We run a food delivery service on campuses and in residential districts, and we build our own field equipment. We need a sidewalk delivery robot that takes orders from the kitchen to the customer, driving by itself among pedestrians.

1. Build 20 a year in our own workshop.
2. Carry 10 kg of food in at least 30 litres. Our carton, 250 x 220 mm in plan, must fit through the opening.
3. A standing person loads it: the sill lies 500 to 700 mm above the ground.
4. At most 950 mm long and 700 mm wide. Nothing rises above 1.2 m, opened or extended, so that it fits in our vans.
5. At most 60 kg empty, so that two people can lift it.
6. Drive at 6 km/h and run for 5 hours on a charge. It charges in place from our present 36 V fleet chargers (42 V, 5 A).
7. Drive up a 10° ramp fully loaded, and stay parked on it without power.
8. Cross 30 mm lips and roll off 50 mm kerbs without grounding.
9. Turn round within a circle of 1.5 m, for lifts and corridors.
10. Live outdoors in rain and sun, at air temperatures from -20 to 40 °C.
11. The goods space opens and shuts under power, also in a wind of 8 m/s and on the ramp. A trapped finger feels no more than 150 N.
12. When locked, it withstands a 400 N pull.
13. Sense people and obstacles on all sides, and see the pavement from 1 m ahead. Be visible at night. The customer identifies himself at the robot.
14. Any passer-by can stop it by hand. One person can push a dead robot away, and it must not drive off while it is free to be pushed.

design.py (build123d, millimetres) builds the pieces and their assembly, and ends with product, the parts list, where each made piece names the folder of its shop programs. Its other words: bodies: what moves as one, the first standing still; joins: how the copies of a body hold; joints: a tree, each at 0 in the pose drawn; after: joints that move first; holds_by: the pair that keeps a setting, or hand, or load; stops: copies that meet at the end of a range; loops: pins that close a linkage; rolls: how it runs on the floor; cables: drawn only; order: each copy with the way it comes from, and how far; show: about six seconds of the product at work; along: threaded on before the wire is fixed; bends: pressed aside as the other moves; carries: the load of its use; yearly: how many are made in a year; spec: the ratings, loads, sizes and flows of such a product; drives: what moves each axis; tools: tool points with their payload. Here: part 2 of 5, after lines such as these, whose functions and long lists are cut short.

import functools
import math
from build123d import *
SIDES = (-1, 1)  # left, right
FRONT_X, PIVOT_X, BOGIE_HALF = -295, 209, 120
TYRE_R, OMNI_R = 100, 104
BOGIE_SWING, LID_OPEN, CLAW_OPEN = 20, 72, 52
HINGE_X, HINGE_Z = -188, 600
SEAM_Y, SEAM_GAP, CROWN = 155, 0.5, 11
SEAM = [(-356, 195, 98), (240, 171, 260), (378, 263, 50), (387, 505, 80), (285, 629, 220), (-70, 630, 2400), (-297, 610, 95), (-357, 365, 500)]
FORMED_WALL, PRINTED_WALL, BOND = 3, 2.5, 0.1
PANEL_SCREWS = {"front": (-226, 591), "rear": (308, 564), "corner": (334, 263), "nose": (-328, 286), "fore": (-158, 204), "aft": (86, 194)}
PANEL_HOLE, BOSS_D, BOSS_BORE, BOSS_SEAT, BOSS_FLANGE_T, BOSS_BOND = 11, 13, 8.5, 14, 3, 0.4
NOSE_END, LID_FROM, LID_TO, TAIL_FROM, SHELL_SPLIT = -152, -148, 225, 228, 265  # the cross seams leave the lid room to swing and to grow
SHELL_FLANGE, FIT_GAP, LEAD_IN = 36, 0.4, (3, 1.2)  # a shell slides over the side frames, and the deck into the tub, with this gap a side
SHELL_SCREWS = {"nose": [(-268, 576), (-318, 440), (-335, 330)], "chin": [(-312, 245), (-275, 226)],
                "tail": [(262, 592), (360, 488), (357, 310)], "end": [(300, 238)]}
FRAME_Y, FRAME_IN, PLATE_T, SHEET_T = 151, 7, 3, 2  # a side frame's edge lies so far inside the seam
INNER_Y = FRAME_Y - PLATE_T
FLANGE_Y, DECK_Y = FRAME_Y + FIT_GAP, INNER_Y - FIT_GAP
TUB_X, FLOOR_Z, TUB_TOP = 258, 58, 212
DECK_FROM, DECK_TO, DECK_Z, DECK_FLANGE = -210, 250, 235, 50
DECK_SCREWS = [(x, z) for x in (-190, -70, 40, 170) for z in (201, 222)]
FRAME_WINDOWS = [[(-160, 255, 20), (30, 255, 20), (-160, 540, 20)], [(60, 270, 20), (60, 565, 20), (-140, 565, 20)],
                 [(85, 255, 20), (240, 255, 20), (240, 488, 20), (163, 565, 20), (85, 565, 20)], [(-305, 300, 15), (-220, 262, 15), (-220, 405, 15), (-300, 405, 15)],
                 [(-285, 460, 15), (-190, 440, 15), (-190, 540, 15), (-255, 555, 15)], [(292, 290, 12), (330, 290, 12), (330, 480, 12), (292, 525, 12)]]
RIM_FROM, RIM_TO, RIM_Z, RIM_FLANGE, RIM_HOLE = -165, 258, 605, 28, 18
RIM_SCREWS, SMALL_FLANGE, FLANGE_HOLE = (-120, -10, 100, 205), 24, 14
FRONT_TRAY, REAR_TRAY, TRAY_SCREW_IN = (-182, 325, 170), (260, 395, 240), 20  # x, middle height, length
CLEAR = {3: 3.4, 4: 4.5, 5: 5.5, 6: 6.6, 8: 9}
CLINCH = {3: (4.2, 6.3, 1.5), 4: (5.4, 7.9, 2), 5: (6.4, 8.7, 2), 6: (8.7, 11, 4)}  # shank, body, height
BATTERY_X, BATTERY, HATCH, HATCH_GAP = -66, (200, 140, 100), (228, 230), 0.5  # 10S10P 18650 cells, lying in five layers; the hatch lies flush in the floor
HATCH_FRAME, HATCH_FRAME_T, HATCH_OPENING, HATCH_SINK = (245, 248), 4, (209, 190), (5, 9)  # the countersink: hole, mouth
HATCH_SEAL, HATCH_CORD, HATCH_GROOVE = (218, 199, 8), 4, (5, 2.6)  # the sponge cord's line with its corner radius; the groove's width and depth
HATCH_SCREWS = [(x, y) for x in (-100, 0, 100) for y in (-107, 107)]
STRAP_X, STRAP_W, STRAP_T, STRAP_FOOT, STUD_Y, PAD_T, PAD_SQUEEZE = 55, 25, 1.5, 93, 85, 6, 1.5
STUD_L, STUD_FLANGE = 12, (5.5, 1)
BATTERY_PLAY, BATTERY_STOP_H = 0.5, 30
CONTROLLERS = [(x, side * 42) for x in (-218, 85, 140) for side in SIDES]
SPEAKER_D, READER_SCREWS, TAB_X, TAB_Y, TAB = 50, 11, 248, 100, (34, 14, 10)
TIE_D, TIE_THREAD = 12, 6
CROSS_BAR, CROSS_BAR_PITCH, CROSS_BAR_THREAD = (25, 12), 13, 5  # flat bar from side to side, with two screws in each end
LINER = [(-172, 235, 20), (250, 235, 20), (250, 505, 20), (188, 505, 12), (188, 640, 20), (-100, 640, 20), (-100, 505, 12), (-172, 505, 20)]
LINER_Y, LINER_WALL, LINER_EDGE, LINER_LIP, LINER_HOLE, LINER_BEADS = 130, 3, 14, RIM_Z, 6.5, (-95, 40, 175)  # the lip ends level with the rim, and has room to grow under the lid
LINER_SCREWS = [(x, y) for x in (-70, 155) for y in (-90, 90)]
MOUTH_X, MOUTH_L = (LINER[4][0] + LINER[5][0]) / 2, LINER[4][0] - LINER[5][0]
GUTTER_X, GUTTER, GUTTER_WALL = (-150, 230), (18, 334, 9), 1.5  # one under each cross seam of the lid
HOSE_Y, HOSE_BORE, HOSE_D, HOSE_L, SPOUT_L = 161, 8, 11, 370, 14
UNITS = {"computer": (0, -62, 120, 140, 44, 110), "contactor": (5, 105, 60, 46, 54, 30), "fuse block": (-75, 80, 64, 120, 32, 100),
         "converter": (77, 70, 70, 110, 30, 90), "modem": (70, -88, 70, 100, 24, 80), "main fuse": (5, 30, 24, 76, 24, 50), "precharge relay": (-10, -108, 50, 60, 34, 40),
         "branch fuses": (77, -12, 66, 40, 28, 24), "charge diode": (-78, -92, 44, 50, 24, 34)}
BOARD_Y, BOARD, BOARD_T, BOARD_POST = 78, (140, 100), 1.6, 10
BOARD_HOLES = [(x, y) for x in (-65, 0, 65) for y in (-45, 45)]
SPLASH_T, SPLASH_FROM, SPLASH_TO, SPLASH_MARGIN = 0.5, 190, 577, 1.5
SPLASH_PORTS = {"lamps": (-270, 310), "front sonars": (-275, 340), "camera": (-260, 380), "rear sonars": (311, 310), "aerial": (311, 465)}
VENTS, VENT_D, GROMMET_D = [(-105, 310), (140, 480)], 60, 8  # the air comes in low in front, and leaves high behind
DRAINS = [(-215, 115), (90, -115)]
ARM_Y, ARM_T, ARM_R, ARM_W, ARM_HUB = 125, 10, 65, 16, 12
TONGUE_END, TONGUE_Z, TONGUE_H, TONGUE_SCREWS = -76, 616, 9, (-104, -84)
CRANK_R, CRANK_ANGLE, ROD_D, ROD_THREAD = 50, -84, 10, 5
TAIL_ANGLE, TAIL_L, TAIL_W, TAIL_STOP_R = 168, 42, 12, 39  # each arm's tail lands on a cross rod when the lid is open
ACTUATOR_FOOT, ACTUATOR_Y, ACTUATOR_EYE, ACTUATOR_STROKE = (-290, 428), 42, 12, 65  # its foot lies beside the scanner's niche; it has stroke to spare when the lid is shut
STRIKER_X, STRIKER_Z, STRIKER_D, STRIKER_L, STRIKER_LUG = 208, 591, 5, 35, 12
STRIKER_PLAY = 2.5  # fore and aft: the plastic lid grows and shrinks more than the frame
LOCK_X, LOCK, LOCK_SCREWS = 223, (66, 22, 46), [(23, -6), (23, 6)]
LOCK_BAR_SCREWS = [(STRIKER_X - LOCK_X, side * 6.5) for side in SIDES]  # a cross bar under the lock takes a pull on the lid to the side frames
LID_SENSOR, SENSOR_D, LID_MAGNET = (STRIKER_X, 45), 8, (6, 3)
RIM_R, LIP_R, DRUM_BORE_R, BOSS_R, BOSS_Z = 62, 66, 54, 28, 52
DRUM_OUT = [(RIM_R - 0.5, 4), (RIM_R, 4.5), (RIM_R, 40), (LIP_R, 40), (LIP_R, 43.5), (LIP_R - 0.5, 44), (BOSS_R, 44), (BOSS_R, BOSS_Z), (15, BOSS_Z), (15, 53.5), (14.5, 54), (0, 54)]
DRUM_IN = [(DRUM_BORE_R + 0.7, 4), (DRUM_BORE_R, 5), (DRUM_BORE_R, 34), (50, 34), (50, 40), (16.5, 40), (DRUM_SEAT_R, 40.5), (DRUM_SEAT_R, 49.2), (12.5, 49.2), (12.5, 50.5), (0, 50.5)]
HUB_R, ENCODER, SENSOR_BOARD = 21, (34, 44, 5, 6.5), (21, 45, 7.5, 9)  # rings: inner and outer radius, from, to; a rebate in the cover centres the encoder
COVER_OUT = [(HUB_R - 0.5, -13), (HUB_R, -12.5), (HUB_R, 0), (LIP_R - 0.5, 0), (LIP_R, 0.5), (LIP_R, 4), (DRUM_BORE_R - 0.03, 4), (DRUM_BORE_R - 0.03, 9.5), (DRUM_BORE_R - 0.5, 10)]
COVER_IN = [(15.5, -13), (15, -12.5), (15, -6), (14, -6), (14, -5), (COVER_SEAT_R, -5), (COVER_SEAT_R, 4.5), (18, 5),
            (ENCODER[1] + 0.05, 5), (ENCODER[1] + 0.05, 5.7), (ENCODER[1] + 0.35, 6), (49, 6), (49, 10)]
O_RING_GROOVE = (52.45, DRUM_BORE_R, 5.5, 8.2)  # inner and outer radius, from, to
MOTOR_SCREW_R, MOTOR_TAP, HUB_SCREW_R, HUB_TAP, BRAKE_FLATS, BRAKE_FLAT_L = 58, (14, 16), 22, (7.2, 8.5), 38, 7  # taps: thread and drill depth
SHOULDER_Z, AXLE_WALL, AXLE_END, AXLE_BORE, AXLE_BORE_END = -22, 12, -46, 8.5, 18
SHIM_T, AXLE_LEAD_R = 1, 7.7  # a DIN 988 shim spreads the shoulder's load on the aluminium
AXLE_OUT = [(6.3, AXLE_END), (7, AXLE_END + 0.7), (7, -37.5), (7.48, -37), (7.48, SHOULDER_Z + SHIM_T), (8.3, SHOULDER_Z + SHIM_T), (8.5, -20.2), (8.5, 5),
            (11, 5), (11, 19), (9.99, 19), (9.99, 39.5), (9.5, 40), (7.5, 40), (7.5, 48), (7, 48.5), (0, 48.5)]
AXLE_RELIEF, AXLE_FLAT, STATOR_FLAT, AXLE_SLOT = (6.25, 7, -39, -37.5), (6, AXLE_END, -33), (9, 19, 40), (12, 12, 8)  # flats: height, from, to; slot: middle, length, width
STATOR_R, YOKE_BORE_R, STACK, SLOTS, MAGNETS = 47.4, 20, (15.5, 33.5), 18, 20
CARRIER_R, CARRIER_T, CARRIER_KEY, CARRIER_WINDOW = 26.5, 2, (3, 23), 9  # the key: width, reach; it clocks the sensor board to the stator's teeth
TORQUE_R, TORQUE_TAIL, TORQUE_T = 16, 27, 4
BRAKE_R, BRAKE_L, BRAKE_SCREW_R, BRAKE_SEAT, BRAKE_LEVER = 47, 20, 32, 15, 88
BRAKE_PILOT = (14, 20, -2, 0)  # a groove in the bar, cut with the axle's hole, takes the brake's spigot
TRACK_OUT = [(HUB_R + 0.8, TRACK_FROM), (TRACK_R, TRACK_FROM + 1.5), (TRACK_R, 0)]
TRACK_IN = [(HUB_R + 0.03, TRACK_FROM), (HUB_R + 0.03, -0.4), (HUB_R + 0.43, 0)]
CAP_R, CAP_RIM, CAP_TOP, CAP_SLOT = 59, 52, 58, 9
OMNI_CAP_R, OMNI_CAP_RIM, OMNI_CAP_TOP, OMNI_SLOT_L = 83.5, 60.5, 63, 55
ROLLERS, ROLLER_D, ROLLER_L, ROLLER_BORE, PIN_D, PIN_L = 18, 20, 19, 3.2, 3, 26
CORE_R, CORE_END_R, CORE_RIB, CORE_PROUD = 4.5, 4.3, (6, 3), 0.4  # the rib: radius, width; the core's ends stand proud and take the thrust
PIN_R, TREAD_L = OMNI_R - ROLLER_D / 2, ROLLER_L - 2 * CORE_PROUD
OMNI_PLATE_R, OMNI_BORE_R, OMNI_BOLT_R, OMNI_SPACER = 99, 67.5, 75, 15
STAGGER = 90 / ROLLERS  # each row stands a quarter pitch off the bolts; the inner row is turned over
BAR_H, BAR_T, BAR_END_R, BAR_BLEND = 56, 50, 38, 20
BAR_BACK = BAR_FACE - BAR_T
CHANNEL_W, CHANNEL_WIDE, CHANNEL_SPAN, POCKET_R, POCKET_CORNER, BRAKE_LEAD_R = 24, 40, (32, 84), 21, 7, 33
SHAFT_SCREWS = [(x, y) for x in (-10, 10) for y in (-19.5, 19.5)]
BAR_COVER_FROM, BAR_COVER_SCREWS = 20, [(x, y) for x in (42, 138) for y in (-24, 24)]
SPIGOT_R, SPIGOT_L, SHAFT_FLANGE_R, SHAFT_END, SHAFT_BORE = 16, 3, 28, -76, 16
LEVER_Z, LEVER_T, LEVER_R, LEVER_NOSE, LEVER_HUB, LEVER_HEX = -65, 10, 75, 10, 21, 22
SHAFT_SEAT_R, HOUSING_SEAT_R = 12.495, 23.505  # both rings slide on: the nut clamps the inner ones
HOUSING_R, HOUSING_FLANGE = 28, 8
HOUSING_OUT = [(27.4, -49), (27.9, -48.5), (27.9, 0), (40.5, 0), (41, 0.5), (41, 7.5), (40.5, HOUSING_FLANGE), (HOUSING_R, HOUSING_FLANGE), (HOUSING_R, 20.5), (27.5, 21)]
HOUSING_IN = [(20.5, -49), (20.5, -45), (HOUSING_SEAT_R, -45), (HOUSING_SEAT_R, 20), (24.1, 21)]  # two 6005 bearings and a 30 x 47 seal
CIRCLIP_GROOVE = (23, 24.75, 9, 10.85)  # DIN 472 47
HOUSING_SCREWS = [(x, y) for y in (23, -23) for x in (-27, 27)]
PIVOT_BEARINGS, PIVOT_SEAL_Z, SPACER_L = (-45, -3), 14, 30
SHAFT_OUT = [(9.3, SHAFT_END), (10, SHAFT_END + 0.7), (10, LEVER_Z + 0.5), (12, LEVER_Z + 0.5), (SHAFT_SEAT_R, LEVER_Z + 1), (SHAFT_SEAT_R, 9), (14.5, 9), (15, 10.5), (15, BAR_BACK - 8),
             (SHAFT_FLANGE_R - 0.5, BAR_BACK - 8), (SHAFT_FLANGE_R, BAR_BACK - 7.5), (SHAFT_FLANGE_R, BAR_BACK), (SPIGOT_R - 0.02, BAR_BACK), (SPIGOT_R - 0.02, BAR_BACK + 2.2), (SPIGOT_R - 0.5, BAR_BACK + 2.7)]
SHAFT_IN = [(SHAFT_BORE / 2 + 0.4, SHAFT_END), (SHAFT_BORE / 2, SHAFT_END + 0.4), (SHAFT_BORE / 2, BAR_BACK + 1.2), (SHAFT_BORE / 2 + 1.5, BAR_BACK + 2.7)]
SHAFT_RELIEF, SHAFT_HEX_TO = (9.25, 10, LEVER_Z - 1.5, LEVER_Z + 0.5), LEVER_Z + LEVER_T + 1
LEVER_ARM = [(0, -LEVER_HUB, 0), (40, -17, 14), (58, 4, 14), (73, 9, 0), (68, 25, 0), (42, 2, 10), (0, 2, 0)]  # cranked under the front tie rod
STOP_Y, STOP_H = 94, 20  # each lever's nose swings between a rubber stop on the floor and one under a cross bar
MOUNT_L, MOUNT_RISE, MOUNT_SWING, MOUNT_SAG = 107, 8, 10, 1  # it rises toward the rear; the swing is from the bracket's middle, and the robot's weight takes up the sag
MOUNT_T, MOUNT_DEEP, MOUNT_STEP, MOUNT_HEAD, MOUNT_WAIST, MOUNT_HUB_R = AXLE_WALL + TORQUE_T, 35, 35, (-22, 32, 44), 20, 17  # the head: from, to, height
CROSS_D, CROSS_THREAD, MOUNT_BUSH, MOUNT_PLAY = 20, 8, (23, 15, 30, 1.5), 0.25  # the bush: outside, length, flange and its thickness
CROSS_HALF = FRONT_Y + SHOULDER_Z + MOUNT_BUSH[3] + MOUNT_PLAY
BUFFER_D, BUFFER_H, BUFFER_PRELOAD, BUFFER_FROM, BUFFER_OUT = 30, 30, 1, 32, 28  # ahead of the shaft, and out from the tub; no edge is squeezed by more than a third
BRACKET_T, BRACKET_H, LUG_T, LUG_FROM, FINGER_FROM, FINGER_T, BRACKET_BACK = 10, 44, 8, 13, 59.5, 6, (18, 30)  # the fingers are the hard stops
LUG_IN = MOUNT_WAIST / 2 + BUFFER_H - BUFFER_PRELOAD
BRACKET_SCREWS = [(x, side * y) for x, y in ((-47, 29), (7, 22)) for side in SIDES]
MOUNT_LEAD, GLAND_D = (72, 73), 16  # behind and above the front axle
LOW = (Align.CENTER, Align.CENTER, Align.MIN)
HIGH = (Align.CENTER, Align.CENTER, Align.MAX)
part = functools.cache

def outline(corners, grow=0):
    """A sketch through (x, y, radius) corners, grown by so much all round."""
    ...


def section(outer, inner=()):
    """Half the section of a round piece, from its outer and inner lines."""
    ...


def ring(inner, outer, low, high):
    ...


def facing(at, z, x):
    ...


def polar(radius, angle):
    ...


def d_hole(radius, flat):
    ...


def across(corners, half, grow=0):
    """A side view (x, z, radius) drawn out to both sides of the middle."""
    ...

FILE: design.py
@part
def make_hinge_arm():
    """A gooseneck about the hinge, which swings clear of the nose's edge."""
    top, root = TONGUE_Z - HINGE_Z + TONGUE_H / 2, polar(ARM_R, CRANK_ANGLE)
    with BuildPart() as arm:
        with BuildSketch() as shape:
            Circle(ARM_R + ARM_W / 2)
            Circle(ARM_R - ARM_W / 2, mode=Mode.SUBTRACT)
            add(outline([(0, 0), polar(150, CRANK_ANGLE), (150, -150), (150, top), (30, top)]), mode=Mode.INTERSECT)
            with Locations(Pos(root[0] / 2, root[1] / 2) * Rot(0, 0, CRANK_ANGLE)):
                SlotCenterToCenter(ARM_R, ARM_W - 0.2)
            Circle(ARM_HUB)
            with Locations(Rot(0, 0, TAIL_ANGLE) * Pos(TAIL_L / 2, 0)):
                SlotCenterToCenter(TAIL_L, TAIL_W)
            with Locations((TONGUE_END - HINGE_X, top)):
                Rectangle(TONGUE_END - HINGE_X - ARM_R, TONGUE_H, align=Align.MAX)
            for corner, radius in ((polar(ARM_R - ARM_W / 2, CRANK_ANGLE + 8), 6), ((ARM_R + ARM_W / 2, top - TONGUE_H), 2)):
                fillet(shape.vertices().sort_by_distance((*corner, 0))[0], radius)
        extrude(amount=ARM_T)
        with Locations((0, 0, ARM_T)):
            Hole(6)
            with Locations(polar(CRANK_R, CRANK_ANGLE)):
                Hole(CLEAR[ROD_THREAD] / 2)
            with Locations(*[(x - HINGE_X, TONGUE_Z - HINGE_Z) for x in TONGUE_SCREWS]):
                Hole(2)
    return arm.part


def rod_holes(thread):
    """Thread and drill depth in the end of a rod."""
    return 3 * thread, 3 * thread + 3


@part
def make_rod(diameter, length, thread):  # tapped at both ends
    with BuildPart() as rod:
        Cylinder(diameter / 2, length, align=LOW)
        chamfer(rod.edges().filter_by(GeomType.CIRCLE), 0.5)
        for end in (Rot(180, 0, 0), Pos(0, 0, length)):
            with Locations(end):
                add(tapped(thread, *rod_holes(thread)), mode=Mode.SUBTRACT)
    return rod.part


@part
def tapped(diameter, thread, drill):
    """A blind tapped hole, down from z = 0."""
    core = (diameter - {3: 0.5, 4: 0.7, 5: 0.8, 6: 1, 8: 1.25}[diameter]) / 2
    with BuildPart() as hole:
        revolve(section([(0, 0), (diameter / 2, 0), (diameter / 2, -thread), (core, -thread), (core, -drill), (0, -drill - core * math.tan(math.radians(20)))]), Axis.Z)
    return hole.part


def make_pivot_rod():
    return make_rod(ROD_D - 0.04, 2 * INNER_Y, ROD_THREAD)


def make_lift_rod():
    return make_rod(ROD_D - 0.04, 2 * ARM_Y - ARM_T, ROD_THREAD)


def make_tie_rod():
    return make_rod(TIE_D, 2 * INNER_Y, TIE_THREAD)


def make_cross_shaft():
    return make_rod(CROSS_D - 0.06, 2 * CROSS_HALF, CROSS_THREAD)


@part
def cross_bar():
    """Along z, with its width along x."""
    with BuildPart() as bar:
        Box(*CROSS_BAR, 2 * INNER_Y)
        for turn in (0, 180):
            with Locations(Rot(turn, 0, 0) * Pos(0, 0, INNER_Y)):
                with GridLocations(CROSS_BAR_PITCH, 0, 2, 1):
                    add(tapped(CROSS_BAR_THREAD, *rod_holes(CROSS_BAR_THREAD)), mode=Mode.SUBTRACT)
    return bar.part


@part
def make_stop_bar():  # lies flat, and carries the bogies' upper stops
    with BuildPart() as bar:
        add(cross_bar())
        with Locations(*[(0, 0, side * STOP_Y) for side in SIDES]):
            Cylinder(CLEAR[8] / 2, CROSS_BAR[1], rotation=(90, 0, 0), mode=Mode.SUBTRACT)
    return bar.part


@part
def make_lock_bar():  # stands on edge
    with BuildPart() as bar:
        add(cross_bar())
        with Locations(*[(0, 0, y) for _, y in LOCK_BAR_SCREWS]):
            Cylinder(CLEAR[4] / 2, CROSS_BAR[0], rotation=(0, 90, 0), mode=Mode.SUBTRACT)
    return bar.part


@part
def make_gutter():
    """Takes the rain from a cross seam of the lid out through both side frames, to a hose at each end."""
    width, length, depth = GUTTER
    with BuildPart() as gutter:
        Box(*GUTTER, align=LOW)
        with GridLocations(0, 2 * HOSE_Y, 1, 2):
            Cylinder(HOSE_BORE / 2 + 0.15, SPOUT_L, align=HIGH)
        chamfer(gutter.edges().group_by(Axis.Z)[0], 0.4)
        with Locations((0, 0, GUTTER_WALL)):
            Box(width - 2 * GUTTER_WALL, length - 2 * GUTTER_WALL, depth, align=LOW, mode=Mode.SUBTRACT)
            with GridLocations(0, 2 * HOSE_Y, 1, 2):
                Cylinder(HOSE_BORE / 2 - 1.1, SPOUT_L + GUTTER_WALL, align=HIGH, mode=Mode.SUBTRACT)
    return gutter.part


@part
def liner_body(under=0):
    """The closed moulding, with beads that stiffen its sides."""
    with BuildPart() as body:
        add(across(tuple(LINER), LINER_Y - under, -under))
        fillet([e for f in body.faces().filter_by(Axis.Y) for e in f.edges()], LINER_EDGE - under)
        with Locations(*[(x, side * (LINER_Y + 36), 395) for x in LINER_BEADS for side in SIDES]):
            Cylinder(40 + under, 180, mode=Mode.SUBTRACT)
            with Locations((0, 0, -90), (0, 0, 90)):
                Sphere(40 + under, mode=Mode.SUBTRACT)
    return body.part


@part
def make_cargo_liner():
    with BuildPart() as liner:
        add(liner_body())
        add(liner_body(LINER_WALL), mode=Mode.SUBTRACT)
        split(bisect_by=Plane.XY.offset(LINER_LIP), keep=Keep.BOTTOM)
        with Locations(*[(x, y, DECK_Z) for x, y in LINER_SCREWS]):
            Cylinder(LINER_HOLE / 2, 10, mode=Mode.SUBTRACT)
    return liner.part


# ---------------------------------------------------------------- frame
def channel(x0, x1, half, height, t):
    """A U of sheet, its web on z = 0 and its flanges up; the inner bend radius is one thickness."""
    corners = [(-half, height, 0), (-half, 0, 2 * t), (half, 0, 2 * t), (half, height, 0), (half - t, height, 0), (half - t, t, t), (t - half, t, t), (t - half, height, 0)]
    with BuildPart() as sheet:
        extrude(Plane.YZ.offset(x0) * outline(corners), x1 - x0, dir=(1, 0, 0))
    return sheet.part


def holes(places, diameter):
    with BuildSketch() as sketch:
        with Locations(*places):
            Circle(diameter / 2)
    return sketch.sketch


def flanges(sketch, half):
    """A side view's holes, drawn through both flanges of a channel."""
    with BuildPart() as tool:
        for side in SIDES:
            extrude(Plane.XZ.offset(side * (half - 2)) * sketch, 3, both=True)
    return tool.part


def unit_screws(name):
    x, y, _, _, _, pitch = UNITS[name]
    return [(x, y - pitch / 2), (x, y + pitch / 2)]


CONTROLLER_SCREWS = [(x, y + k * 25) for x, y in CONTROLLERS for k in SIDES]
READER_Y = FRAME_Y + LEVER_Z + LEVER_T + 5
LEVER_RISE = BOGIE_SWING + math.degrees(math.asin((FLOOR_Z + PLATE_T + STOP_H + LEVER_NOSE - TYRE_R) / LEVER_R))  # with the bogie level
NOSE_DOWN, NOSE_UP = (polar(LEVER_R, LEVER_RISE + way * BOGIE_SWING) for way in SIDES)
FLOOR_STOPS = [(PIVOT_X - NOSE_DOWN[0], side * STOP_Y) for side in SIDES]
STOP_BAR = (PIVOT_X - NOSE_UP[0], TYRE_R + NOSE_UP[1] + LEVER_NOSE + STOP_H + CROSS_BAR[1] / 2)
STOP_BAR_ENDS = [(STOP_BAR[0] + k * CROSS_BAR_PITCH / 2, STOP_BAR[1]) for k in SIDES]
LOCK_BAR = (STRIKER_X, RIM_Z - PLATE_T - LOCK[2] - CROSS_BAR[0] / 2)
LOCK_BAR_ENDS = [(LOCK_BAR[0], LOCK_BAR[1] + k * CROSS_BAR_PITCH / 2) for k in SIDES]
READER_HOLES = [(PIVOT_X + k * READER_SCREWS, side * READER_Y) for side in SIDES for k in SIDES]
TABS = [(way * TAB_X, side * TAB_Y) for way in SIDES for side in SIDES]
CROSS_AT = (FRONT_X + polar(MOUNT_L, MOUNT_RISE)[0], OMNI_R + polar(MOUNT_L, MOUNT_RISE)[1])
BRACKET_HOLES = [tuple(Vector(CROSS_AT) + Vector(at).rotate(Axis.Z, MOUNT_RISE + MOUNT_SAG))[:2] for at in BRACKET_SCREWS]
TAIL_STOP = tuple(Vector(HINGE_X, HINGE_Z) + Vector(TAIL_STOP_R, (TAIL_W + ROD_D) / 2).rotate(Axis.Z, TAIL_ANGLE + LID_OPEN))[:2]
PIVOT_RODS = [(HINGE_X, HINGE_Z), ACTUATOR_FOOT, TAIL_STOP]
LEAD_HOLE = (FRONT_X + MOUNT_LEAD[0], OMNI_R + MOUNT_LEAD[1])
LOW_BOSSES = [PANEL_SCREWS["fore"], PANEL_SCREWS["aft"]]
REAR_UNITS = [name for name in UNITS if name != "computer"]


@part
def make_tub():
    raised = lambda places: [(x, z - FLOOR_Z) for x, z in places]
    housing = [(PIVOT_X + x, TYRE_R + z) for x, z in HOUSING_SCREWS]
    with BuildPart() as tub:
        add(channel(-TUB_X, TUB_X, FRAME_Y, TUB_TOP - FLOOR_Z, PLATE_T))
        with BuildSketch():
            with Locations((BATTERY_X, 0)):
                RectangleRounded(*(size + 2 * HATCH_GAP for size in HATCH), 10 + HATCH_GAP)
            add(holes(CONTROLLER_SCREWS + TABS, CLEAR[4]))
            add(holes(FLOOR_STOPS, CLEAR[8]))
            add(holes(DRAINS, GROMMET_D))
            add(holes(READER_HOLES, CLEAR[3]))
            with Locations((PIVOT_X, 0)):  # the grille of the speaker, which is bedded in sealant
                Circle(2.5)
                with PolarLocations(12, 6):
                    Circle(2.5)
        extrude(amount=PLATE_T, mode=Mode.SUBTRACT)
        for places, diameter in (([(PIVOT_X, TYRE_R)], 2 * HOUSING_R + 0.1), (housing[:2], CLEAR[6]), (housing[2:], CLINCH[6][0]), (BRACKET_HOLES, CLEAR[6]), ([CROSS_AT], CROSS_D + 1),
                                 ([LEAD_HOLE], GLAND_D + 0.2), ([at for at in DECK_SCREWS if at[1] < TUB_TOP] + STOP_BAR_ENDS, CLEAR[5]), (LOW_BOSSES, CLEAR[4])):
            add(flanges(holes(raised(places), diameter), FRAME_Y), mode=Mode.SUBTRACT)
    return tub.part


@part
def make_deck():  # lies web up
    hung = lambda places: [(x, DECK_Z - z) for x, z in places]
    with BuildPart() as deck:
        add(channel(DECK_FROM, DECK_TO, DECK_Y, DECK_FLANGE, SHEET_T))
        with BuildSketch():
            add(holes(LINER_SCREWS, CLINCH[5][0]))
            with Locations((42, 0)):
                with GridLocations(135, 0, 3, 1):
                    RectangleRounded(105, 130, 20)
        extrude(amount=SHEET_T, mode=Mode.SUBTRACT)
        add(flanges(holes(hung(DECK_SCREWS), CLINCH[5][0]), DECK_Y), mode=Mode.SUBTRACT)
        add(flanges(holes(hung(LOW_BOSSES), CLINCH[4][0]), DECK_Y), mode=Mode.SUBTRACT)
    return deck.part


def tray_screws(tray):
    x, z, length = tray
    return [(x + math.copysign(FLANGE_HOLE, x), z + k * (length / 2 - TRAY_SCREW_IN)) for k in SIDES]


FRAME_SCREWS = [*[(x, RIM_Z - RIM_HOLE) for x in RIM_SCREWS], *tray_screws(FRONT_TRAY), *tray_screws(REAR_TRAY)]
FLANGES = [PLATE_T if k < len(RIM_SCREWS) else SHEET_T for k in range(len(FRAME_SCREWS))]  # the sheet behind each of them
FRAME_NUTS = [*[at for places in SHELL_SCREWS.values() for at in places], *[PANEL_SCREWS[k] for k in ("front", "rear", "corner", "nose")]]


@part
def make_side_frame():
    with BuildPart() as frame:
        with BuildSketch():
            add(outline(SEAM, -FRAME_IN))
            with Locations((0, TUB_TOP + SEAM_GAP)):
                Rectangle(900, 500, align=(Align.CENTER, Align.MIN), mode=Mode.INTERSECT)
            for window in FRAME_WINDOWS:
                add(outline(window), mode=Mode.SUBTRACT)
            add(holes([*[at for at in DECK_SCREWS if at[1] > TUB_TOP], *PIVOT_RODS, *LOCK_BAR_ENDS], CLEAR[5]), mode=Mode.SUBTRACT)
            with Locations(*[(x, RIM_Z - SEAM_GAP) for x in GUTTER_X]):
                Rectangle(GUTTER[0] + 2 * SEAM_GAP, 30, align=(Align.CENTER, Align.MIN), mode=Mode.SUBTRACT)
            add(holes(FRAME_SCREWS, CLEAR[4]), mode=Mode.SUBTRACT)
            add(holes(FRAME_NUTS, CLINCH[4][0]), mode=Mode.SUBTRACT)
        extrude(amount=PLATE_T)
    return frame.part


@part
def make_splash_sheet():
    """Taped over a side frame's windows, between the shells' flanges and down over the tub's edge."""
    shoulder = SHELL_SPLIT + SPLASH_MARGIN
    with BuildPart() as sheet:
        with BuildSketch():
            add(outline(SEAM, -SHELL_FLANGE - SPLASH_MARGIN))
            with Locations((0, shoulder)):
                Rectangle(900, SPLASH_TO - shoulder, align=(Align.CENTER, Align.MIN), mode=Mode.INTERSECT)
                Rectangle(2 * (TUB_X - SPLASH_MARGIN), shoulder - SPLASH_FROM, align=(Align.CENTER, Align.MAX))
            heads = [at for at in (*DECK_SCREWS, *PIVOT_RODS, *FRAME_SCREWS) if at[1] < SPLASH_TO]
            for places, diameter in ((heads, 12), (LOW_BOSSES, BOSS_D + 2), (SPLASH_PORTS.values(), GROMMET_D), (VENTS, VENT_D)):
                add(holes(places, diameter), mode=Mode.SUBTRACT)
            with Locations(LOCK_BAR):
                SlotCenterToCenter(CROSS_BAR_PITCH, 12, rotation=90, mode=Mode.SUBTRACT)
        extrude(amount=SPLASH_T)
    return sheet.part


@part
def make_bay_rim():  # lies web up
    with BuildPart() as rim:
        add(channel(RIM_FROM, RIM_TO, INNER_Y, RIM_FLANGE, PLATE_T))
        with BuildSketch():
            with Locations((MOUTH_X, 0)):
                RectangleRounded(MOUTH_L + 2, 2 * LINER_Y + 2, LINER_EDGE + 1)
            with Locations(*[(RIM_FROM, side * ARM_Y) for side in SIDES]):
                RectangleRounded(2 * (HINGE_X + ARM_R + ARM_W / 2 + 3 - RIM_FROM), ARM_T + 4, 2)
            with Locations((STRIKER_X, 0)):
                RectangleRounded(STRIKER_LUG + 2 * STRIKER_PLAY + 1, STRIKER_L + 4, 2)
            add(holes([(LOCK_X + x, -y) for x, y in LOCK_SCREWS], CLEAR[4]))
            add(holes([(LID_SENSOR[0], -LID_SENSOR[1])], SENSOR_D + 0.4))
        extrude(amount=PLATE_T, mode=Mode.SUBTRACT)
        add(flanges(holes([(x, RIM_HOLE) for x in RIM_SCREWS], CLINCH[4][0]), INNER_Y), mode=Mode.SUBTRACT)
    return rim.part


def tray(length, *patterns):
    with BuildPart() as sheet:
        add(channel(-length / 2, length / 2, INNER_Y, SMALL_FLANGE, SHEET_T))
        for places, diameter in patterns:
            extrude(holes(places, diameter), SHEET_T, mode=Mode.SUBTRACT)
        add(flanges(holes([(k * (length / 2 - TRAY_SCREW_IN), FLANGE_HOLE) for k in SIDES], CLINCH[4][0]), INNER_Y), mode=Mode.SUBTRACT)
    return sheet.part


@part
def make_front_tray():
    return tray(FRONT_TRAY[2], (unit_screws("computer"), CLEAR[4]), ([(x, BOARD_Y + y) for x, y in BOARD_HOLES], CLINCH[3][0]), ([(0, BOARD_Y)], 70))


@part
def make_rear_tray():
    return tray(REAR_TRAY[2], ([at for name in REAR_UNITS for at in unit_screws(name)], CLEAR[4]))


STUDS = [(x, y) for x in (-STRAP_X, STRAP_X) for y in (-STUD_Y, STUD_Y)]  # welded on, so that nothing pierces the hatch inside its seal
PAD_FITTED = PAD_T - PAD_SQUEEZE
STRAP_H, STRAP_Y = BATTERY[2] + 2 * PAD_FITTED, BATTERY[1] / 2 + BATTERY_PLAY
PACK_Z = FLOOR_Z + PLATE_T + STRAP_T + PAD_FITTED


def hatch_seal_line():
    with BuildSketch() as line:
        RectangleRounded(*HATCH_SEAL)
    return line.sketch


@part
def make_hatch_frame():  # welded all round to the tub's floor
    width, depth = HATCH_GROOVE
    with BuildPart() as frame:
        with BuildSketch():
            RectangleRounded(*HATCH_FRAME, 12)
            RectangleRounded(*HATCH_OPENING, 3, mode=Mode.SUBTRACT)
            add(holes(HATCH_SCREWS, CLINCH[4][0]), mode=Mode.SUBTRACT)
        extrude(amount=HATCH_FRAME_T)
        with BuildSketch():
            offset(hatch_seal_line(), width / 2)
            offset(hatch_seal_line(), -width / 2, mode=Mode.SUBTRACT)
        extrude(amount=depth, mode=Mode.SUBTRACT)
    return frame.part


@part
def make_battery_hatch():  # the battery is charged in place; to change it, the robot goes on a stand
    with BuildPart() as hatch:
        with BuildSketch():
            RectangleRounded(*HATCH, 10)
        extrude(amount=PLATE_T)
        with Locations(*[Pos(x, y) * Rot(180, 0, 0) for x, y in HATCH_SCREWS]):
            CounterSinkHole(HATCH_SINK[0] / 2, HATCH_SINK[1] / 2, PLATE_T, 90)
    return hatch.part


@part
def make_battery_tray():  # bonded to the hatch; its flanges stop the pack fore and aft, and keep the hatch's unscrewed edges flat
    with BuildPart() as sheet:
        add(channel(-STRAP_FOOT, STRAP_FOOT, BATTERY[0] / 2 + BATTERY_PLAY + STRAP_T, BATTERY_STOP_H, STRAP_T))
        extrude(holes([(y, x) for x, y in STUDS], STUD_FLANGE[0] + 1), STRAP_T, mode=Mode.SUBTRACT)
    return sheet.part


@part
def make_battery_strap():
    t = STRAP_T
    half = [(STRAP_Y, STRAP_H, t), (STRAP_Y, 0, 2 * t), (STRAP_FOOT, 0, 0), (STRAP_FOOT, t, 0), (STRAP_Y + t, t, t), (STRAP_Y + t, STRAP_H + t, 2 * t)]
    with BuildPart() as strap:
        extrude(Plane.YZ * outline(half + [(-y, z, r) for y, z, r in half[::-1]]), STRAP_W / 2, both=True)
        extrude(holes([(0, side * STUD_Y) for side in SIDES], CLEAR[4]), t, mode=Mode.SUBTRACT)
    return strap.part


@part
def make_body_board():
    with BuildPart() as board:
        with BuildSketch():
            Rectangle(*BOARD)
            add(holes(BOARD_HOLES, 3.2), mode=Mode.SUBTRACT)
        extrude(amount=BOARD_T)
    return board.part


# ---------------------------------------------------------------- wheels
@part
def make_motor_drum():
    with BuildPart() as drum:
        revolve(section(DRUM_OUT, DRUM_IN), Axis.Z)
        with Locations(Pos(0, 0, DRUM_OUT[0][1]) * Rot(180, 0, 0)):
            with PolarLocations(MOTOR_SCREW_R, 6):
                add(tapped(4, *MOTOR_TAP), mode=Mode.SUBTRACT)
        with Locations((0, 0, BOSS_Z)):
            with PolarLocations(HUB_SCREW_R, 6):
                add(tapped(4, *HUB_TAP), mode=Mode.SUBTRACT)
    return drum.part


@part
def make_motor_cover():
    with BuildPart() as cover:
        revolve(section(COVER_OUT, COVER_IN), Axis.Z)
        revolve(ring(*O_RING_GROOVE), Axis.Z, mode=Mode.SUBTRACT)
        with PolarLocations(MOTOR_SCREW_R, 6):
            Cylinder(CLEAR[4] / 2, 4, align=LOW, mode=Mode.SUBTRACT)
        with Locations(*[(0, side * (BRAKE_FLATS / 2 + 5), COVER_OUT[0][1]) for side in SIDES]):  # flats that drive a brake's disc
            Box(40, 10, BRAKE_FLAT_L, align=LOW, mode=Mode.SUBTRACT)
    return cover.part


@part
def make_seal_track():
    with BuildPart() as track:
        revolve(section(TRACK_OUT, TRACK_IN), Axis.Z)
    return track.part


def carrier_key(grow=0):
    """Opposite the leads."""
    width, reach = CARRIER_KEY
    with BuildSketch() as key:
        with Locations((0, 1 - YOKE_BORE_R)):
            Rectangle(width + 2 * grow, reach - YOKE_BORE_R + 1 + 2 * grow, align=(Align.CENTER, Align.MAX))
    return key.sketch

@part
def make_sensor_carrier():
    """Pilots in the stator's yoke and stands on its hub; the sensor board lies on its flange, round its spigot."""
    (bore, _, low, seat), hub, pilot = SENSOR_BOARD, STATOR_FLAT[1], YOKE_BORE_R - BOND
    skin = [(bore - BOND - 0.4, low), (bore - BOND, low + 0.4), (bore - BOND, seat), (CARRIER_R, seat), (CARRIER_R, seat + CARRIER_T), (pilot, seat + CARRIER_T), (pilot, hub - 0.5), (pilot - 0.5, hub)]
    with BuildPart() as carrier:
        revolve(section(skin, [(pilot - CARRIER_T, low), (pilot - CARRIER_T, hub)]), Axis.Z)
        extrude(Pos(0, 0, low) * carrier_key(), hub - 0.5 - low)
        Box(CARRIER_WINDOW, bore, hub, align=(Align.CENTER, Align.MIN, Align.MIN), mode=Mode.SUBTRACT)
    return carrier.part


def flat(height, start, stop):
    with BuildPart() as tool:
        with Locations((0, height, start)):
            Box(30, 10, stop - start, align=(Align.CENTER, Align.MIN, Align.MIN))
    return tool.part


@part
def make_motor_axle():  # M14 x 1 at its end; the leads run through its bore
    with BuildPart() as axle:
        revolve(section(AXLE_OUT, [(AXLE_BORE / 2, AXLE_END), (AXLE_BORE / 2, AXLE_BORE_END), (0, AXLE_BORE_END + AXLE_BORE / 2 * math.tan(math.radians(20)))]), Axis.Z)
        revolve(ring(*AXLE_RELIEF), Axis.Z, mode=Mode.SUBTRACT)
        add(flat(*AXLE_FLAT), mode=Mode.SUBTRACT)
        add(flat(*STATOR_FLAT), mode=Mode.SUBTRACT)
        with BuildSketch(Plane.XZ):
            with Locations((0, AXLE_SLOT[0])):
                SlotOverall(*AXLE_SLOT[1:], rotation=90)
        extrude(amount=-12, mode=Mode.SUBTRACT)
    return axle.part


def torque_shape(grow=0):
    with BuildSketch() as shape:
        Circle(TORQUE_R + grow)
        RectangleRounded(2 * (TORQUE_TAIL + grow), CHANNEL_W - 0.3 + 2 * grow, 5 + grow)
        add(outline([(-5, -30), (-5, 30), (-40, 30), (-40, -30)]), mode=Mode.SUBTRACT)
        Circle(TORQUE_R + grow)
    return shape.sketch


@part
def make_torque_plate():  # its tail lies in a slot and keeps the axle from turning
    with BuildPart() as plate:
        extrude(torque_shape(), TORQUE_T)
        extrude(d_hole(7.55, AXLE_FLAT[0] + 0.05), TORQUE_T, mode=Mode.SUBTRACT)
    return plate.part


def three_arms(length, width, hub):
    """The Y between the petals of a wheel cover."""
    with BuildSketch() as arms:
        with PolarLocations(length / 2, 3):
            Rectangle(length, width)
        fillet(arms.vertices().sort_by_distance((0, 0, 0))[:3], hub)
    return arms.sketch


def wheel_cap(radius, seat, rim, top, skirt_z):
    """A shallow dome on a hub ring that sits round the drum's pilot."""
    with BuildPart() as cap:
        with BuildSketch(Plane.XZ):
            with BuildLine():
                TangentArc((0, top), (radius - 2, rim), tangent=(1, 0))
                Polyline((radius - 2, rim), (radius, rim - 2), (radius, skirt_z), (radius - 2, skirt_z), (radius - 2, rim - 3), (radius - 3, rim - 2))
                TangentArc((0, top - 2), (radius - 3, rim - 2), tangent=(1, 0))
                Line((0, top - 2), (0, top))
            make_face()
        revolve(axis=Axis.Z)
        revolve(ring(15.2, BOSS_R, seat, top - 2.2), Axis.Z)
        with Locations((0, 0, seat)):
            with PolarLocations(HUB_SCREW_R, 3):
                Cylinder(CLEAR[4] / 2, 10, align=LOW, mode=Mode.SUBTRACT)
    return cap.part


@part
def make_wheel_cover():
    with BuildPart() as cover:
        add(wheel_cap(CAP_R, BOSS_Z, CAP_RIM, CAP_TOP, 45))
        with BuildSketch(Plane.XY.offset(40)):
            add(three_arms(CAP_R + 5, CAP_SLOT, 10))
            with PolarLocations(CAP_R + 3, 3):  # the arms flare at the rim
                Circle(9)
        slot = extrude(amount=30, mode=Mode.PRIVATE)
        add(slot - revolve(ring(15.2, BOSS_R, 40, BOSS_Z + 2), Axis.Z, mode=Mode.PRIVATE), mode=Mode.SUBTRACT)
    return cover.part


@part
def make_omni_cover():
    seat = BOSS_Z + PLATE_T
    with BuildPart() as cover:
        add(wheel_cap(OMNI_CAP_R, seat, OMNI_CAP_RIM, OMNI_CAP_TOP, seat + 0.3))
        with BuildSketch(Plane.XY.offset(40)):
            add(three_arms(OMNI_SLOT_L, CAP_SLOT, 22))
            with PolarLocations(OMNI_SLOT_L, 3):  # each arm ends in a bar
                add(outline([(-9, -CAP_SLOT / 2 + 0.5), (0, -11), (2, -11), (2, 11), (0, 11), (-9, CAP_SLOT / 2 - 0.5)]))
        slot = extrude(amount=30, mode=Mode.PRIVATE)
        add(slot - revolve(ring(15.2, BOSS_R, 40, seat + 2), Axis.Z, mode=Mode.PRIVATE), mode=Mode.SUBTRACT)
        with Locations((0, 0, seat)):
            with PolarLocations(HUB_SCREW_R, 3, 60):  # room for the plate's screws
                Cylinder(4.4, 3, align=LOW, mode=Mode.SUBTRACT)
    return cover.part


def omni_plate(bore, pins=False):
    with BuildSketch() as plate:
        Circle(OMNI_PLATE_R)
        Circle(bore, mode=Mode.SUBTRACT)
        with PolarLocations(PIN_R, ROLLERS, STAGGER):
            RectangleRounded(ROLLER_D + 1.4, ROLLER_L + 1, 0.5, mode=Mode.SUBTRACT)
            if pins:
                Rectangle(PIN_D + 0.1, PIN_L + 0.3, mode=Mode.SUBTRACT)
        with PolarLocations(OMNI_BOLT_R, 6):
            Circle(2.1, mode=Mode.SUBTRACT)
    return plate.sketch


@part
def make_omni_face_plate():
    with BuildPart() as plate:
        with BuildSketch():
            add(omni_plate(15.1))
            with PolarLocations(HUB_SCREW_R, 6):
                Circle(CLEAR[4] / 2, mode=Mode.SUBTRACT)
            with PolarLocations(48, 6):
                Circle(13, mode=Mode.SUBTRACT)
        extrude(amount=PLATE_T)
    return plate.part


@part
def make_omni_ring_plate():
    with BuildPart() as plate:
        extrude(omni_plate(OMNI_BORE_R), SHEET_T)
    return plate.part


@part
def make_omni_pin_plate():
    with BuildPart() as plate:
        extrude(omni_plate(OMNI_BORE_R, pins=True), PLATE_T)
    return plate.part


ROLLER_END_R = round(math.sqrt(OMNI_R ** 2 - (TREAD_L / 2) ** 2) - PIN_R, 2)
CORE_HALF = [(CORE_END_R, ROLLER_L / 2), (CORE_R, CORE_RIB[1] / 2), (CORE_RIB[0], CORE_RIB[1] / 2)]


@part
def core_body():
    with BuildPart() as body:
        revolve(section([(0, ROLLER_L / 2), *CORE_HALF], [(0, -ROLLER_L / 2), *[(r, -z) for r, z in CORE_HALF]]), Axis.Z)
    return body.part


@part
def make_roller_core():  # runs on the pin; its rib keys the tread
    with BuildPart() as core:
        add(core_body())
        Cylinder(ROLLER_BORE / 2, ROLLER_L, mode=Mode.SUBTRACT)
    return core.part


@part
def make_omni_roller():
    """A barrel whose outline is the wheel's own circle, moulded over its core."""
    with BuildPart() as roller:
        with BuildSketch(Plane.XZ):
            with BuildLine():
                ThreePointArc((ROLLER_END_R, -TREAD_L / 2), (ROLLER_D / 2, 0), (ROLLER_END_R, TREAD_L / 2))
                Polyline((ROLLER_END_R, TREAD_L / 2), (0, TREAD_L / 2), (0, -TREAD_L / 2), (ROLLER_END_R, -TREAD_L / 2))
            make_face()
        revolve(axis=Axis.Z)
        add(core_body(), mode=Mode.SUBTRACT)
    return roller.part


# ---------------------------------------------------------------- bogies and front mounts
def bar_shape():
    with BuildSketch() as shape:
        Rectangle(2 * BOGIE_HALF, BAR_H)
        with GridLocations(2 * BOGIE_HALF, 0, 2, 1):
            Circle(BAR_END_R)
        fillet([v for v in shape.vertices() if abs(abs(v.Y) - BAR_H / 2) < 0.01], BAR_BLEND)
    return shape.sketch


def bar_channel():
    start, stop = CHANNEL_SPAN
    with BuildSketch() as way:
        Rectangle(2 * BOGIE_HALF, CHANNEL_W)
        with GridLocations(2 * BOGIE_HALF, 0, 2, 1):
            Circle(POCKET_R)
        with GridLocations(start + stop, 0, 2, 1):
            RectangleRounded(stop - start, CHANNEL_WIDE, POCKET_CORNER)
    return way.sketch


BRAKE_SCREWS = [polar(BRAKE_SCREW_R, angle) for angle in (60, 180, 300)]
BAR_BRAKE_SCREWS = [(way * (BOGIE_HALF - x), y) for way in SIDES for x, y in BRAKE_SCREWS]
BAR_LEADS = [(way * (BOGIE_HALF - BRAKE_LEAD_R), 0) for way in SIDES]
BAR_TAPS = {3: (7.5, 9), 4: (8.5, 10), 5: (10, 12)}  # thread and drill depth


@part
def make_bogie_bar():
    """Its outer face lies on z = 0; each end carries a motor and a brake."""
    with BuildPart() as bar:
        extrude(bar_shape(), -BAR_T)
        extrude(Pos(0, 0, -AXLE_WALL) * bar_channel(), -BAR_T, mode=Mode.SUBTRACT)
        with GridLocations(2 * BOGIE_HALF, 0, 2, 1):
            CounterSinkHole(7.5, AXLE_LEAD_R, AXLE_WALL, 90)
            add(sleeve(*BRAKE_PILOT), mode=Mode.SUBTRACT)
        with Locations(*BAR_LEADS):
            Hole(2.5, AXLE_WALL)
        with Locations(*BAR_BRAKE_SCREWS):
            add(tapped(4, *BAR_TAPS[4]), mode=Mode.SUBTRACT)
        Hole(3, AXLE_WALL)  # M6, plugged: a draw wire for the leads goes in here
        with Locations(Pos(0, 0, -BAR_T) * Rot(180, 0, 0)):
            Hole(SPIGOT_R, SPIGOT_L)
            with Locations(*SHAFT_SCREWS):
                add(tapped(5, *BAR_TAPS[5]), mode=Mode.SUBTRACT)
            with Locations(*[(way * x, y) for way in SIDES for x, y in BAR_COVER_SCREWS]):
                add(tapped(3, *BAR_TAPS[3]), mode=Mode.SUBTRACT)
    return bar.part


@part
def make_bogie_cover():  # closes round the shaft's flange, and is bedded in sealant
    with BuildPart() as cover:
        with BuildSketch():
            add(bar_shape())
            with Locations((BAR_COVER_FROM, 0)):
                Rectangle(200, 100, align=(Align.MIN, Align.CENTER), mode=Mode.INTERSECT)
            Circle(SHAFT_FLANGE_R + 0.2, mode=Mode.SUBTRACT)
            add(holes(BAR_COVER_SCREWS, CLEAR[3]), mode=Mode.SUBTRACT)
        extrude(amount=SHEET_T)
    return cover.part


@part
def make_pivot_housing():
    with BuildPart() as housing:
        revolve(section(HOUSING_OUT, HOUSING_IN), Axis.Z)
        revolve(ring(*CIRCLIP_GROOVE), Axis.Z, mode=Mode.SUBTRACT)
        extrude(holes(HOUSING_SCREWS, CLEAR[6]), HOUSING_FLANGE, mode=Mode.SUBTRACT)
    return housing.part


@part
def make_pivot_shaft():  # M20 x 1 at its end
    with BuildPart() as shaft:
        revolve(section(SHAFT_OUT, SHAFT_IN), Axis.Z)
        revolve(ring(*SHAFT_RELIEF), Axis.Z, mode=Mode.SUBTRACT)
        with BuildSketch(Plane.XY.offset(SHAFT_HEX_TO)):
            Circle(SHAFT_SEAT_R + 1)
            add(hexagon(LEVER_HEX), mode=Mode.SUBTRACT)
        extrude(amount=SHAFT_END - SHAFT_HEX_TO, mode=Mode.SUBTRACT)
        extrude(Pos(0, 0, BAR_BACK) * holes(SHAFT_SCREWS, CLEAR[5]), -8, mode=Mode.SUBTRACT)
    return shaft.part


SPACER_IN, SPACER_OUT, SPACER_COLLAR_R = 12.55, 15.5, 23.2
SPACER_SKIN = [(SPACER_OUT, 0), (SPACER_OUT, 2), (SPACER_COLLAR_R - 0.5, 2), (SPACER_COLLAR_R, 2.5), (SPACER_COLLAR_R, 14), (SPACER_OUT, 14), (SPACER_OUT, SPACER_L)]
SPACER_BORE = [(SPACER_IN + 1, 0), (SPACER_IN, 1), (SPACER_IN, SPACER_L - 1), (SPACER_IN + 1, SPACER_L)]


@part
def make_bearing_spacer():  # its collar keeps it in line in the housing until the shaft comes
    with BuildPart() as spacer:
        revolve(section(SPACER_SKIN, SPACER_BORE), Axis.Z)
    return spacer.part


@part
def make_stop_lever():
    """It points ahead; its round nose lands on the steel cap of a rubber stop at each end of the swing."""
    with BuildPart() as lever:
        with BuildSketch() as shape:
            add(outline(LEVER_ARM))
            Circle(LEVER_HUB)
            with Locations(polar(LEVER_R, LEVER_RISE)):
                Circle(LEVER_NOSE)
            fillet(shape.vertices().sort_by_distance((LEVER_HUB, LEVER_ARM[-1][1], 0))[0], 5)
            add(hexagon(LEVER_HEX + 0.15), mode=Mode.SUBTRACT)
        extrude(amount=LEVER_T)
    return lever.part


def mount_shape():
    start, stop, height = MOUNT_HEAD
    with BuildSketch() as shape:
        with Locations(((start + stop) / 2, 0)):
            RectangleRounded(stop - start, height, 5)
        Rectangle(MOUNT_L, MOUNT_WAIST, align=(Align.MIN, Align.CENTER))
        with Locations((MOUNT_L, 0)):
            Circle(MOUNT_HUB_R)
        fillet([v for v in shape.vertices() if abs(abs(v.Y) - MOUNT_WAIST / 2) < 0.01], 6.5)
    return shape.sketch


@part
def make_front_mount():
    """A leading arm, with the axle at its head; its outer face lies on z = 0."""
    with BuildPart() as mount:
        extrude(mount_shape(), -MOUNT_DEEP)
        with Locations((MOUNT_STEP, 0, -MOUNT_T)):
            Box(100, 100, MOUNT_DEEP, align=(Align.MAX, Align.CENTER, Align.MAX), mode=Mode.SUBTRACT)
        extrude(Pos(0, 0, -MOUNT_T) * torque_shape(0.15), TORQUE_T, mode=Mode.SUBTRACT)
        CounterSinkHole(7.5, AXLE_LEAD_R, MOUNT_T, 90)
        with Locations((MOUNT_L, 0), Pos(MOUNT_L, 0, -MOUNT_DEEP) * Rot(180, 0, 0)):
            CounterSinkHole(MOUNT_BUSH[0] / 2, MOUNT_BUSH[0] / 2 + 0.5, MOUNT_DEEP, 90)
    return mount.part


def bracket_shape():
    front, half, (back, back_half) = -FINGER_FROM - FINGER_T, LUG_IN + LUG_T, BRACKET_BACK
    upper = [(front, half, 5), (-LUG_FROM, half, 0), (back, back_half, 8)]
    return outline(upper + [(x, -y, r) for x, y, r in upper[::-1]])


def lug_shape(side):
    """A buffer's seat, with a round-tipped finger that the mount meets at the end of its swing."""
    swing, middle = math.radians(MOUNT_SWING), FINGER_FROM + FINGER_T / 2
    tip = middle * math.tan(swing) + (MOUNT_WAIST + FINGER_T) / 2 / math.cos(swing)
    corners = [(-FINGER_FROM - FINGER_T, LUG_IN + LUG_T, 5), (-LUG_FROM, LUG_IN + LUG_T, 0), (-LUG_FROM, LUG_IN, 0), (-FINGER_FROM, LUG_IN, 4.2), (-FINGER_FROM, tip, 0), (-FINGER_FROM - FINGER_T, tip, 0)]
    with BuildSketch() as shape:
        add(outline([(x, side * y, r) for x, y, r in corners]))
        with Locations((-middle, side * tip)):
            Circle(FINGER_T / 2)
    return shape.sketch


def buffer_seat(side):
    """On a bracket's lug; z points at the mount."""
    return facing((-BUFFER_FROM, side * LUG_IN, BUFFER_OUT), (0, -side, 0), (1, 0, 0))


@part
def make_mount_bracket():
    """Lies on the tub's side with z = 0, about the cross shaft."""
    with BuildPart() as bracket:
        extrude(bracket_shape(), BRACKET_T)
        for side in SIDES:
            extrude(lug_shape(side), BRACKET_H)
            with Locations(buffer_seat(side)):
                Hole(CLEAR[8] / 2, LUG_T)
        with Locations((0, 0, BRACKET_T), Rot(180, 0, 0)):
            CounterSinkHole(CROSS_D / 2, CROSS_D / 2 + 0.5, BRACKET_T, 90)
        extrude(holes(BRACKET_SCREWS, 6), BRACKET_T, mode=Mode.SUBTRACT)  # M6
    return bracket.part


# ---------------------------------------------------------------- bought parts, without balls, springs and contacts
SCREW_HEADS = {"ISO7380": {3: (5.7, 1.65, 2), 4: (7.6, 2.2, 2.5), 5: (9.5, 2.75, 3), 6: (10.5, 3.3, 4), 8: (14, 4.4, 5)},
               "ISO4762": {4: (7, 4, 3), 5: (8.5, 5, 4), 6: (10, 6, 5), 8: (13, 8, 6)}}  # diameter, height, key
BEARINGS = {6002: (15, 20.4, 32, 9), 6003: (17, 22.8, 35, 10), 6005: (25, 32, 47, 12)}  # bore, inner ring, outside, width
CONTROLLER, UNIT_TAP, COLLAR_L, COLLAR_R = (50, 70, 22, 50), 8, 9, 10
ACTUATOR_TUBE, ACTUATOR_ROD, ACTUATOR_NUT = 143, 104, 10


def hexagon(across_flats):
    with BuildSketch() as shape:
        RegularPolygon(across_flats / 2, 6, major_radius=False)
    return shape.sketch


@part
def turned(*corners):
    with BuildPart() as body:
        revolve(section(corners), Axis.Z)
    return body.part


def sleeve(inner, outer, low, high):
    return turned((inner, low), (outer, low), (outer, high), (inner, high))


@part
def make_screw(standard, d, length):
    across_head, high, key = SCREW_HEADS[standard][d]
    r = across_head / 2
    head = [(r, 0.2 * high), (0.8 * r, 0.7 * high), (0.65 * key, high)] if standard == "ISO7380" else [(r, high)]
    with BuildPart() as screw:
        add(turned((0, -length), (d / 2, -length), (d / 2, 0), (r, 0), *head, (0, high)))
        extrude(Pos(0, 0, high) * hexagon(key), -0.6 * high, mode=Mode.SUBTRACT)
    return screw.part


def button(d, length):
    return make_screw("ISO7380", d, length)


@part
def sunk_screw(d, length):
    """ISO 10642; the top of its head lies on z = 0."""
    r = HATCH_SINK[1] / 2
    with BuildPart() as screw:
        add(turned((0, -length), (d / 2, -length), (d / 2, d / 2 - r), (r, 0), (0, 0)))
        extrude(hexagon(2.5), -1.5, mode=Mode.SUBTRACT)
    return screw.part


def cap_screw(d, length):
    return make_screw("ISO4762", d, length)


@part
def make_nut(d, across_flats, high):
    with BuildPart() as nut:
        extrude(hexagon(across_flats), high)
        Cylinder(d / 2, high, align=LOW, mode=Mode.SUBTRACT)
    return nut.part


def clinch(d):
    shank, body, high = CLINCH[d]
    return turned((d / 2, -0.9), (shank / 2, -0.9), (shank / 2, 0), (body / 2, 0), (body / 2, high), (d / 2, high))


def inner_ring(size):
    bore, middle, _, width = BEARINGS[size]
    r = bore / 2
    return turned((r + 0.3, 0), (middle / 2, 0), (middle / 2, width), (r + 0.3, width), (r, width - 0.3), (r, 0.3))


def outer_ring(size):
    _, middle, outside, width = BEARINGS[size]
    r = outside / 2
    return turned((middle / 2 + 0.1, 0), (r - 0.3, 0), (r, 0.3), (r, width - 0.3), (r - 0.3, width), (middle / 2 + 0.1, width))


def shaft_seal(shaft, bore, width=7):
    r, room = shaft / 2, (bore - shaft) / 2
    case = [(0.93, 0), (1, 0.1), (1, 0.9), (0.93, 1), (0.76, 1), (0.72, 0.28)]
    lip = [(0.3, 0.28), (0.36, 0.88), (0.23, 0.95), (0, 0.72), (0.205, 0.28), (0.22, 0)]
    return turned(*[(r + a * room, b * width) for a, b in case], *[(r + a * width, b * width) for a, b in lip])


@part
def make_o_ring():
    with BuildPart() as o_ring:
        Torus(O_RING_GROOVE[0] + 0.85, 1)
    return o_ring.part


@part
def make_circlip():
    with BuildPart() as clip:
        with BuildSketch():
            Circle(CIRCLIP_GROOVE[1])
            with Locations((0, -0.9)):
                Circle(CIRCLIP_GROOVE[1] - 3.5, mode=Mode.SUBTRACT)
            with Locations((-6.5, -20.8), (6.5, -20.8)):
                Circle(2.8)
                Circle(1.25, mode=Mode.SUBTRACT)
            Rectangle(7.3, 30, align=(Align.CENTER, Align.MAX), mode=Mode.SUBTRACT)
        extrude(amount=1.75)
    return clip.part


@part
def make_slotted_nut():  # GUK M20 x 1, with a nylon locking ring
    with BuildPart() as nut:
        add(turned((10, 0), (13, 0), (16, 1.7), (16, 6), (13.5, 6), (13.5, 9.6), (10, 9.6)))
        with PolarLocations(16, 4):
            Box(4, 4, 6, align=LOW, mode=Mode.SUBTRACT)
    return nut.part


TOOTH_W, YOKE_R, SHOE_R, COIL_END, TERMINAL_R = 5, 26.5, 45, 5, 21.5


def teeth():
    with BuildSketch() as shape:
        with PolarLocations((YOKE_R + SHOE_R) / 2, SLOTS):
            Rectangle(SHOE_R - YOKE_R + 2, TOOTH_W)
    return shape.sketch


@part
def make_stator():
    with BuildPart() as stator:
        with BuildSketch(Plane.XY.offset(STACK[0])):
            Circle(STATOR_R)
            Circle(SHOE_R, mode=Mode.SUBTRACT)
            with PolarLocations(STATOR_R, SLOTS, 180 / SLOTS):
                Rectangle(8, 2.5, mode=Mode.SUBTRACT)
            add(teeth())
            Circle(YOKE_R)
            Circle(YOKE_BORE_R, mode=Mode.SUBTRACT)
            add(carrier_key(BOND), mode=Mode.SUBTRACT)
        extrude(amount=STACK[1] - STACK[0])
        with BuildSketch(Plane.XY.offset(STATOR_FLAT[1])):
            Circle(YOKE_BORE_R + 1)
            add(d_hole(10.02, STATOR_FLAT[0] + 0.03), mode=Mode.SUBTRACT)
        extrude(amount=12)
    return stator.part


@part
def make_winding():
    low, high = STACK[0] - COIL_END, STACK[1] + COIL_END
    with BuildPart() as winding:
        with Locations((0, 0, low)):
            with PolarLocations((YOKE_R + SHOE_R) / 2, SLOTS):
                Box(SHOE_R - YOKE_R - 2, 9, high - low, align=LOW)
        extrude(Pos(0, 0, STACK[0]) * teeth(), STACK[1] - STACK[0], mode=Mode.SUBTRACT)
        add(sleeve(TERMINAL_R + 2.5, 29, low + 1, low + 4.5))
        with Locations((0, TERMINAL_R + 2, low + 1)):  # terminal
            Box(8, 4, 3.5, align=LOW)
    return winding.part


@part
def make_sensor_board():
    with BuildPart() as board:
        add(sleeve(*SENSOR_BOARD))
        extrude(carrier_key(BOND), STACK[0], mode=Mode.SUBTRACT)
    return board.part


def make_encoder_ring():
    inner, outer, low, high = ENCODER
    return turned((inner, low), (outer - 0.3, low), (outer, low + 0.3), (outer, high), (inner, high))


@part
def make_magnet_ring():
    with BuildPart() as magnets:
        add(sleeve(51, DRUM_BORE_R - 0.03, 12, 34))
        with BuildSketch(Plane.XY.offset(STACK[0])):
            Circle(52)
            Circle(STATOR_R + 0.6, mode=Mode.SUBTRACT)
            with PolarLocations(50, MAGNETS):
                Rectangle(8, 2, mode=Mode.SUBTRACT)
        extrude(amount=STACK[1] - STACK[0])
    return magnets.part
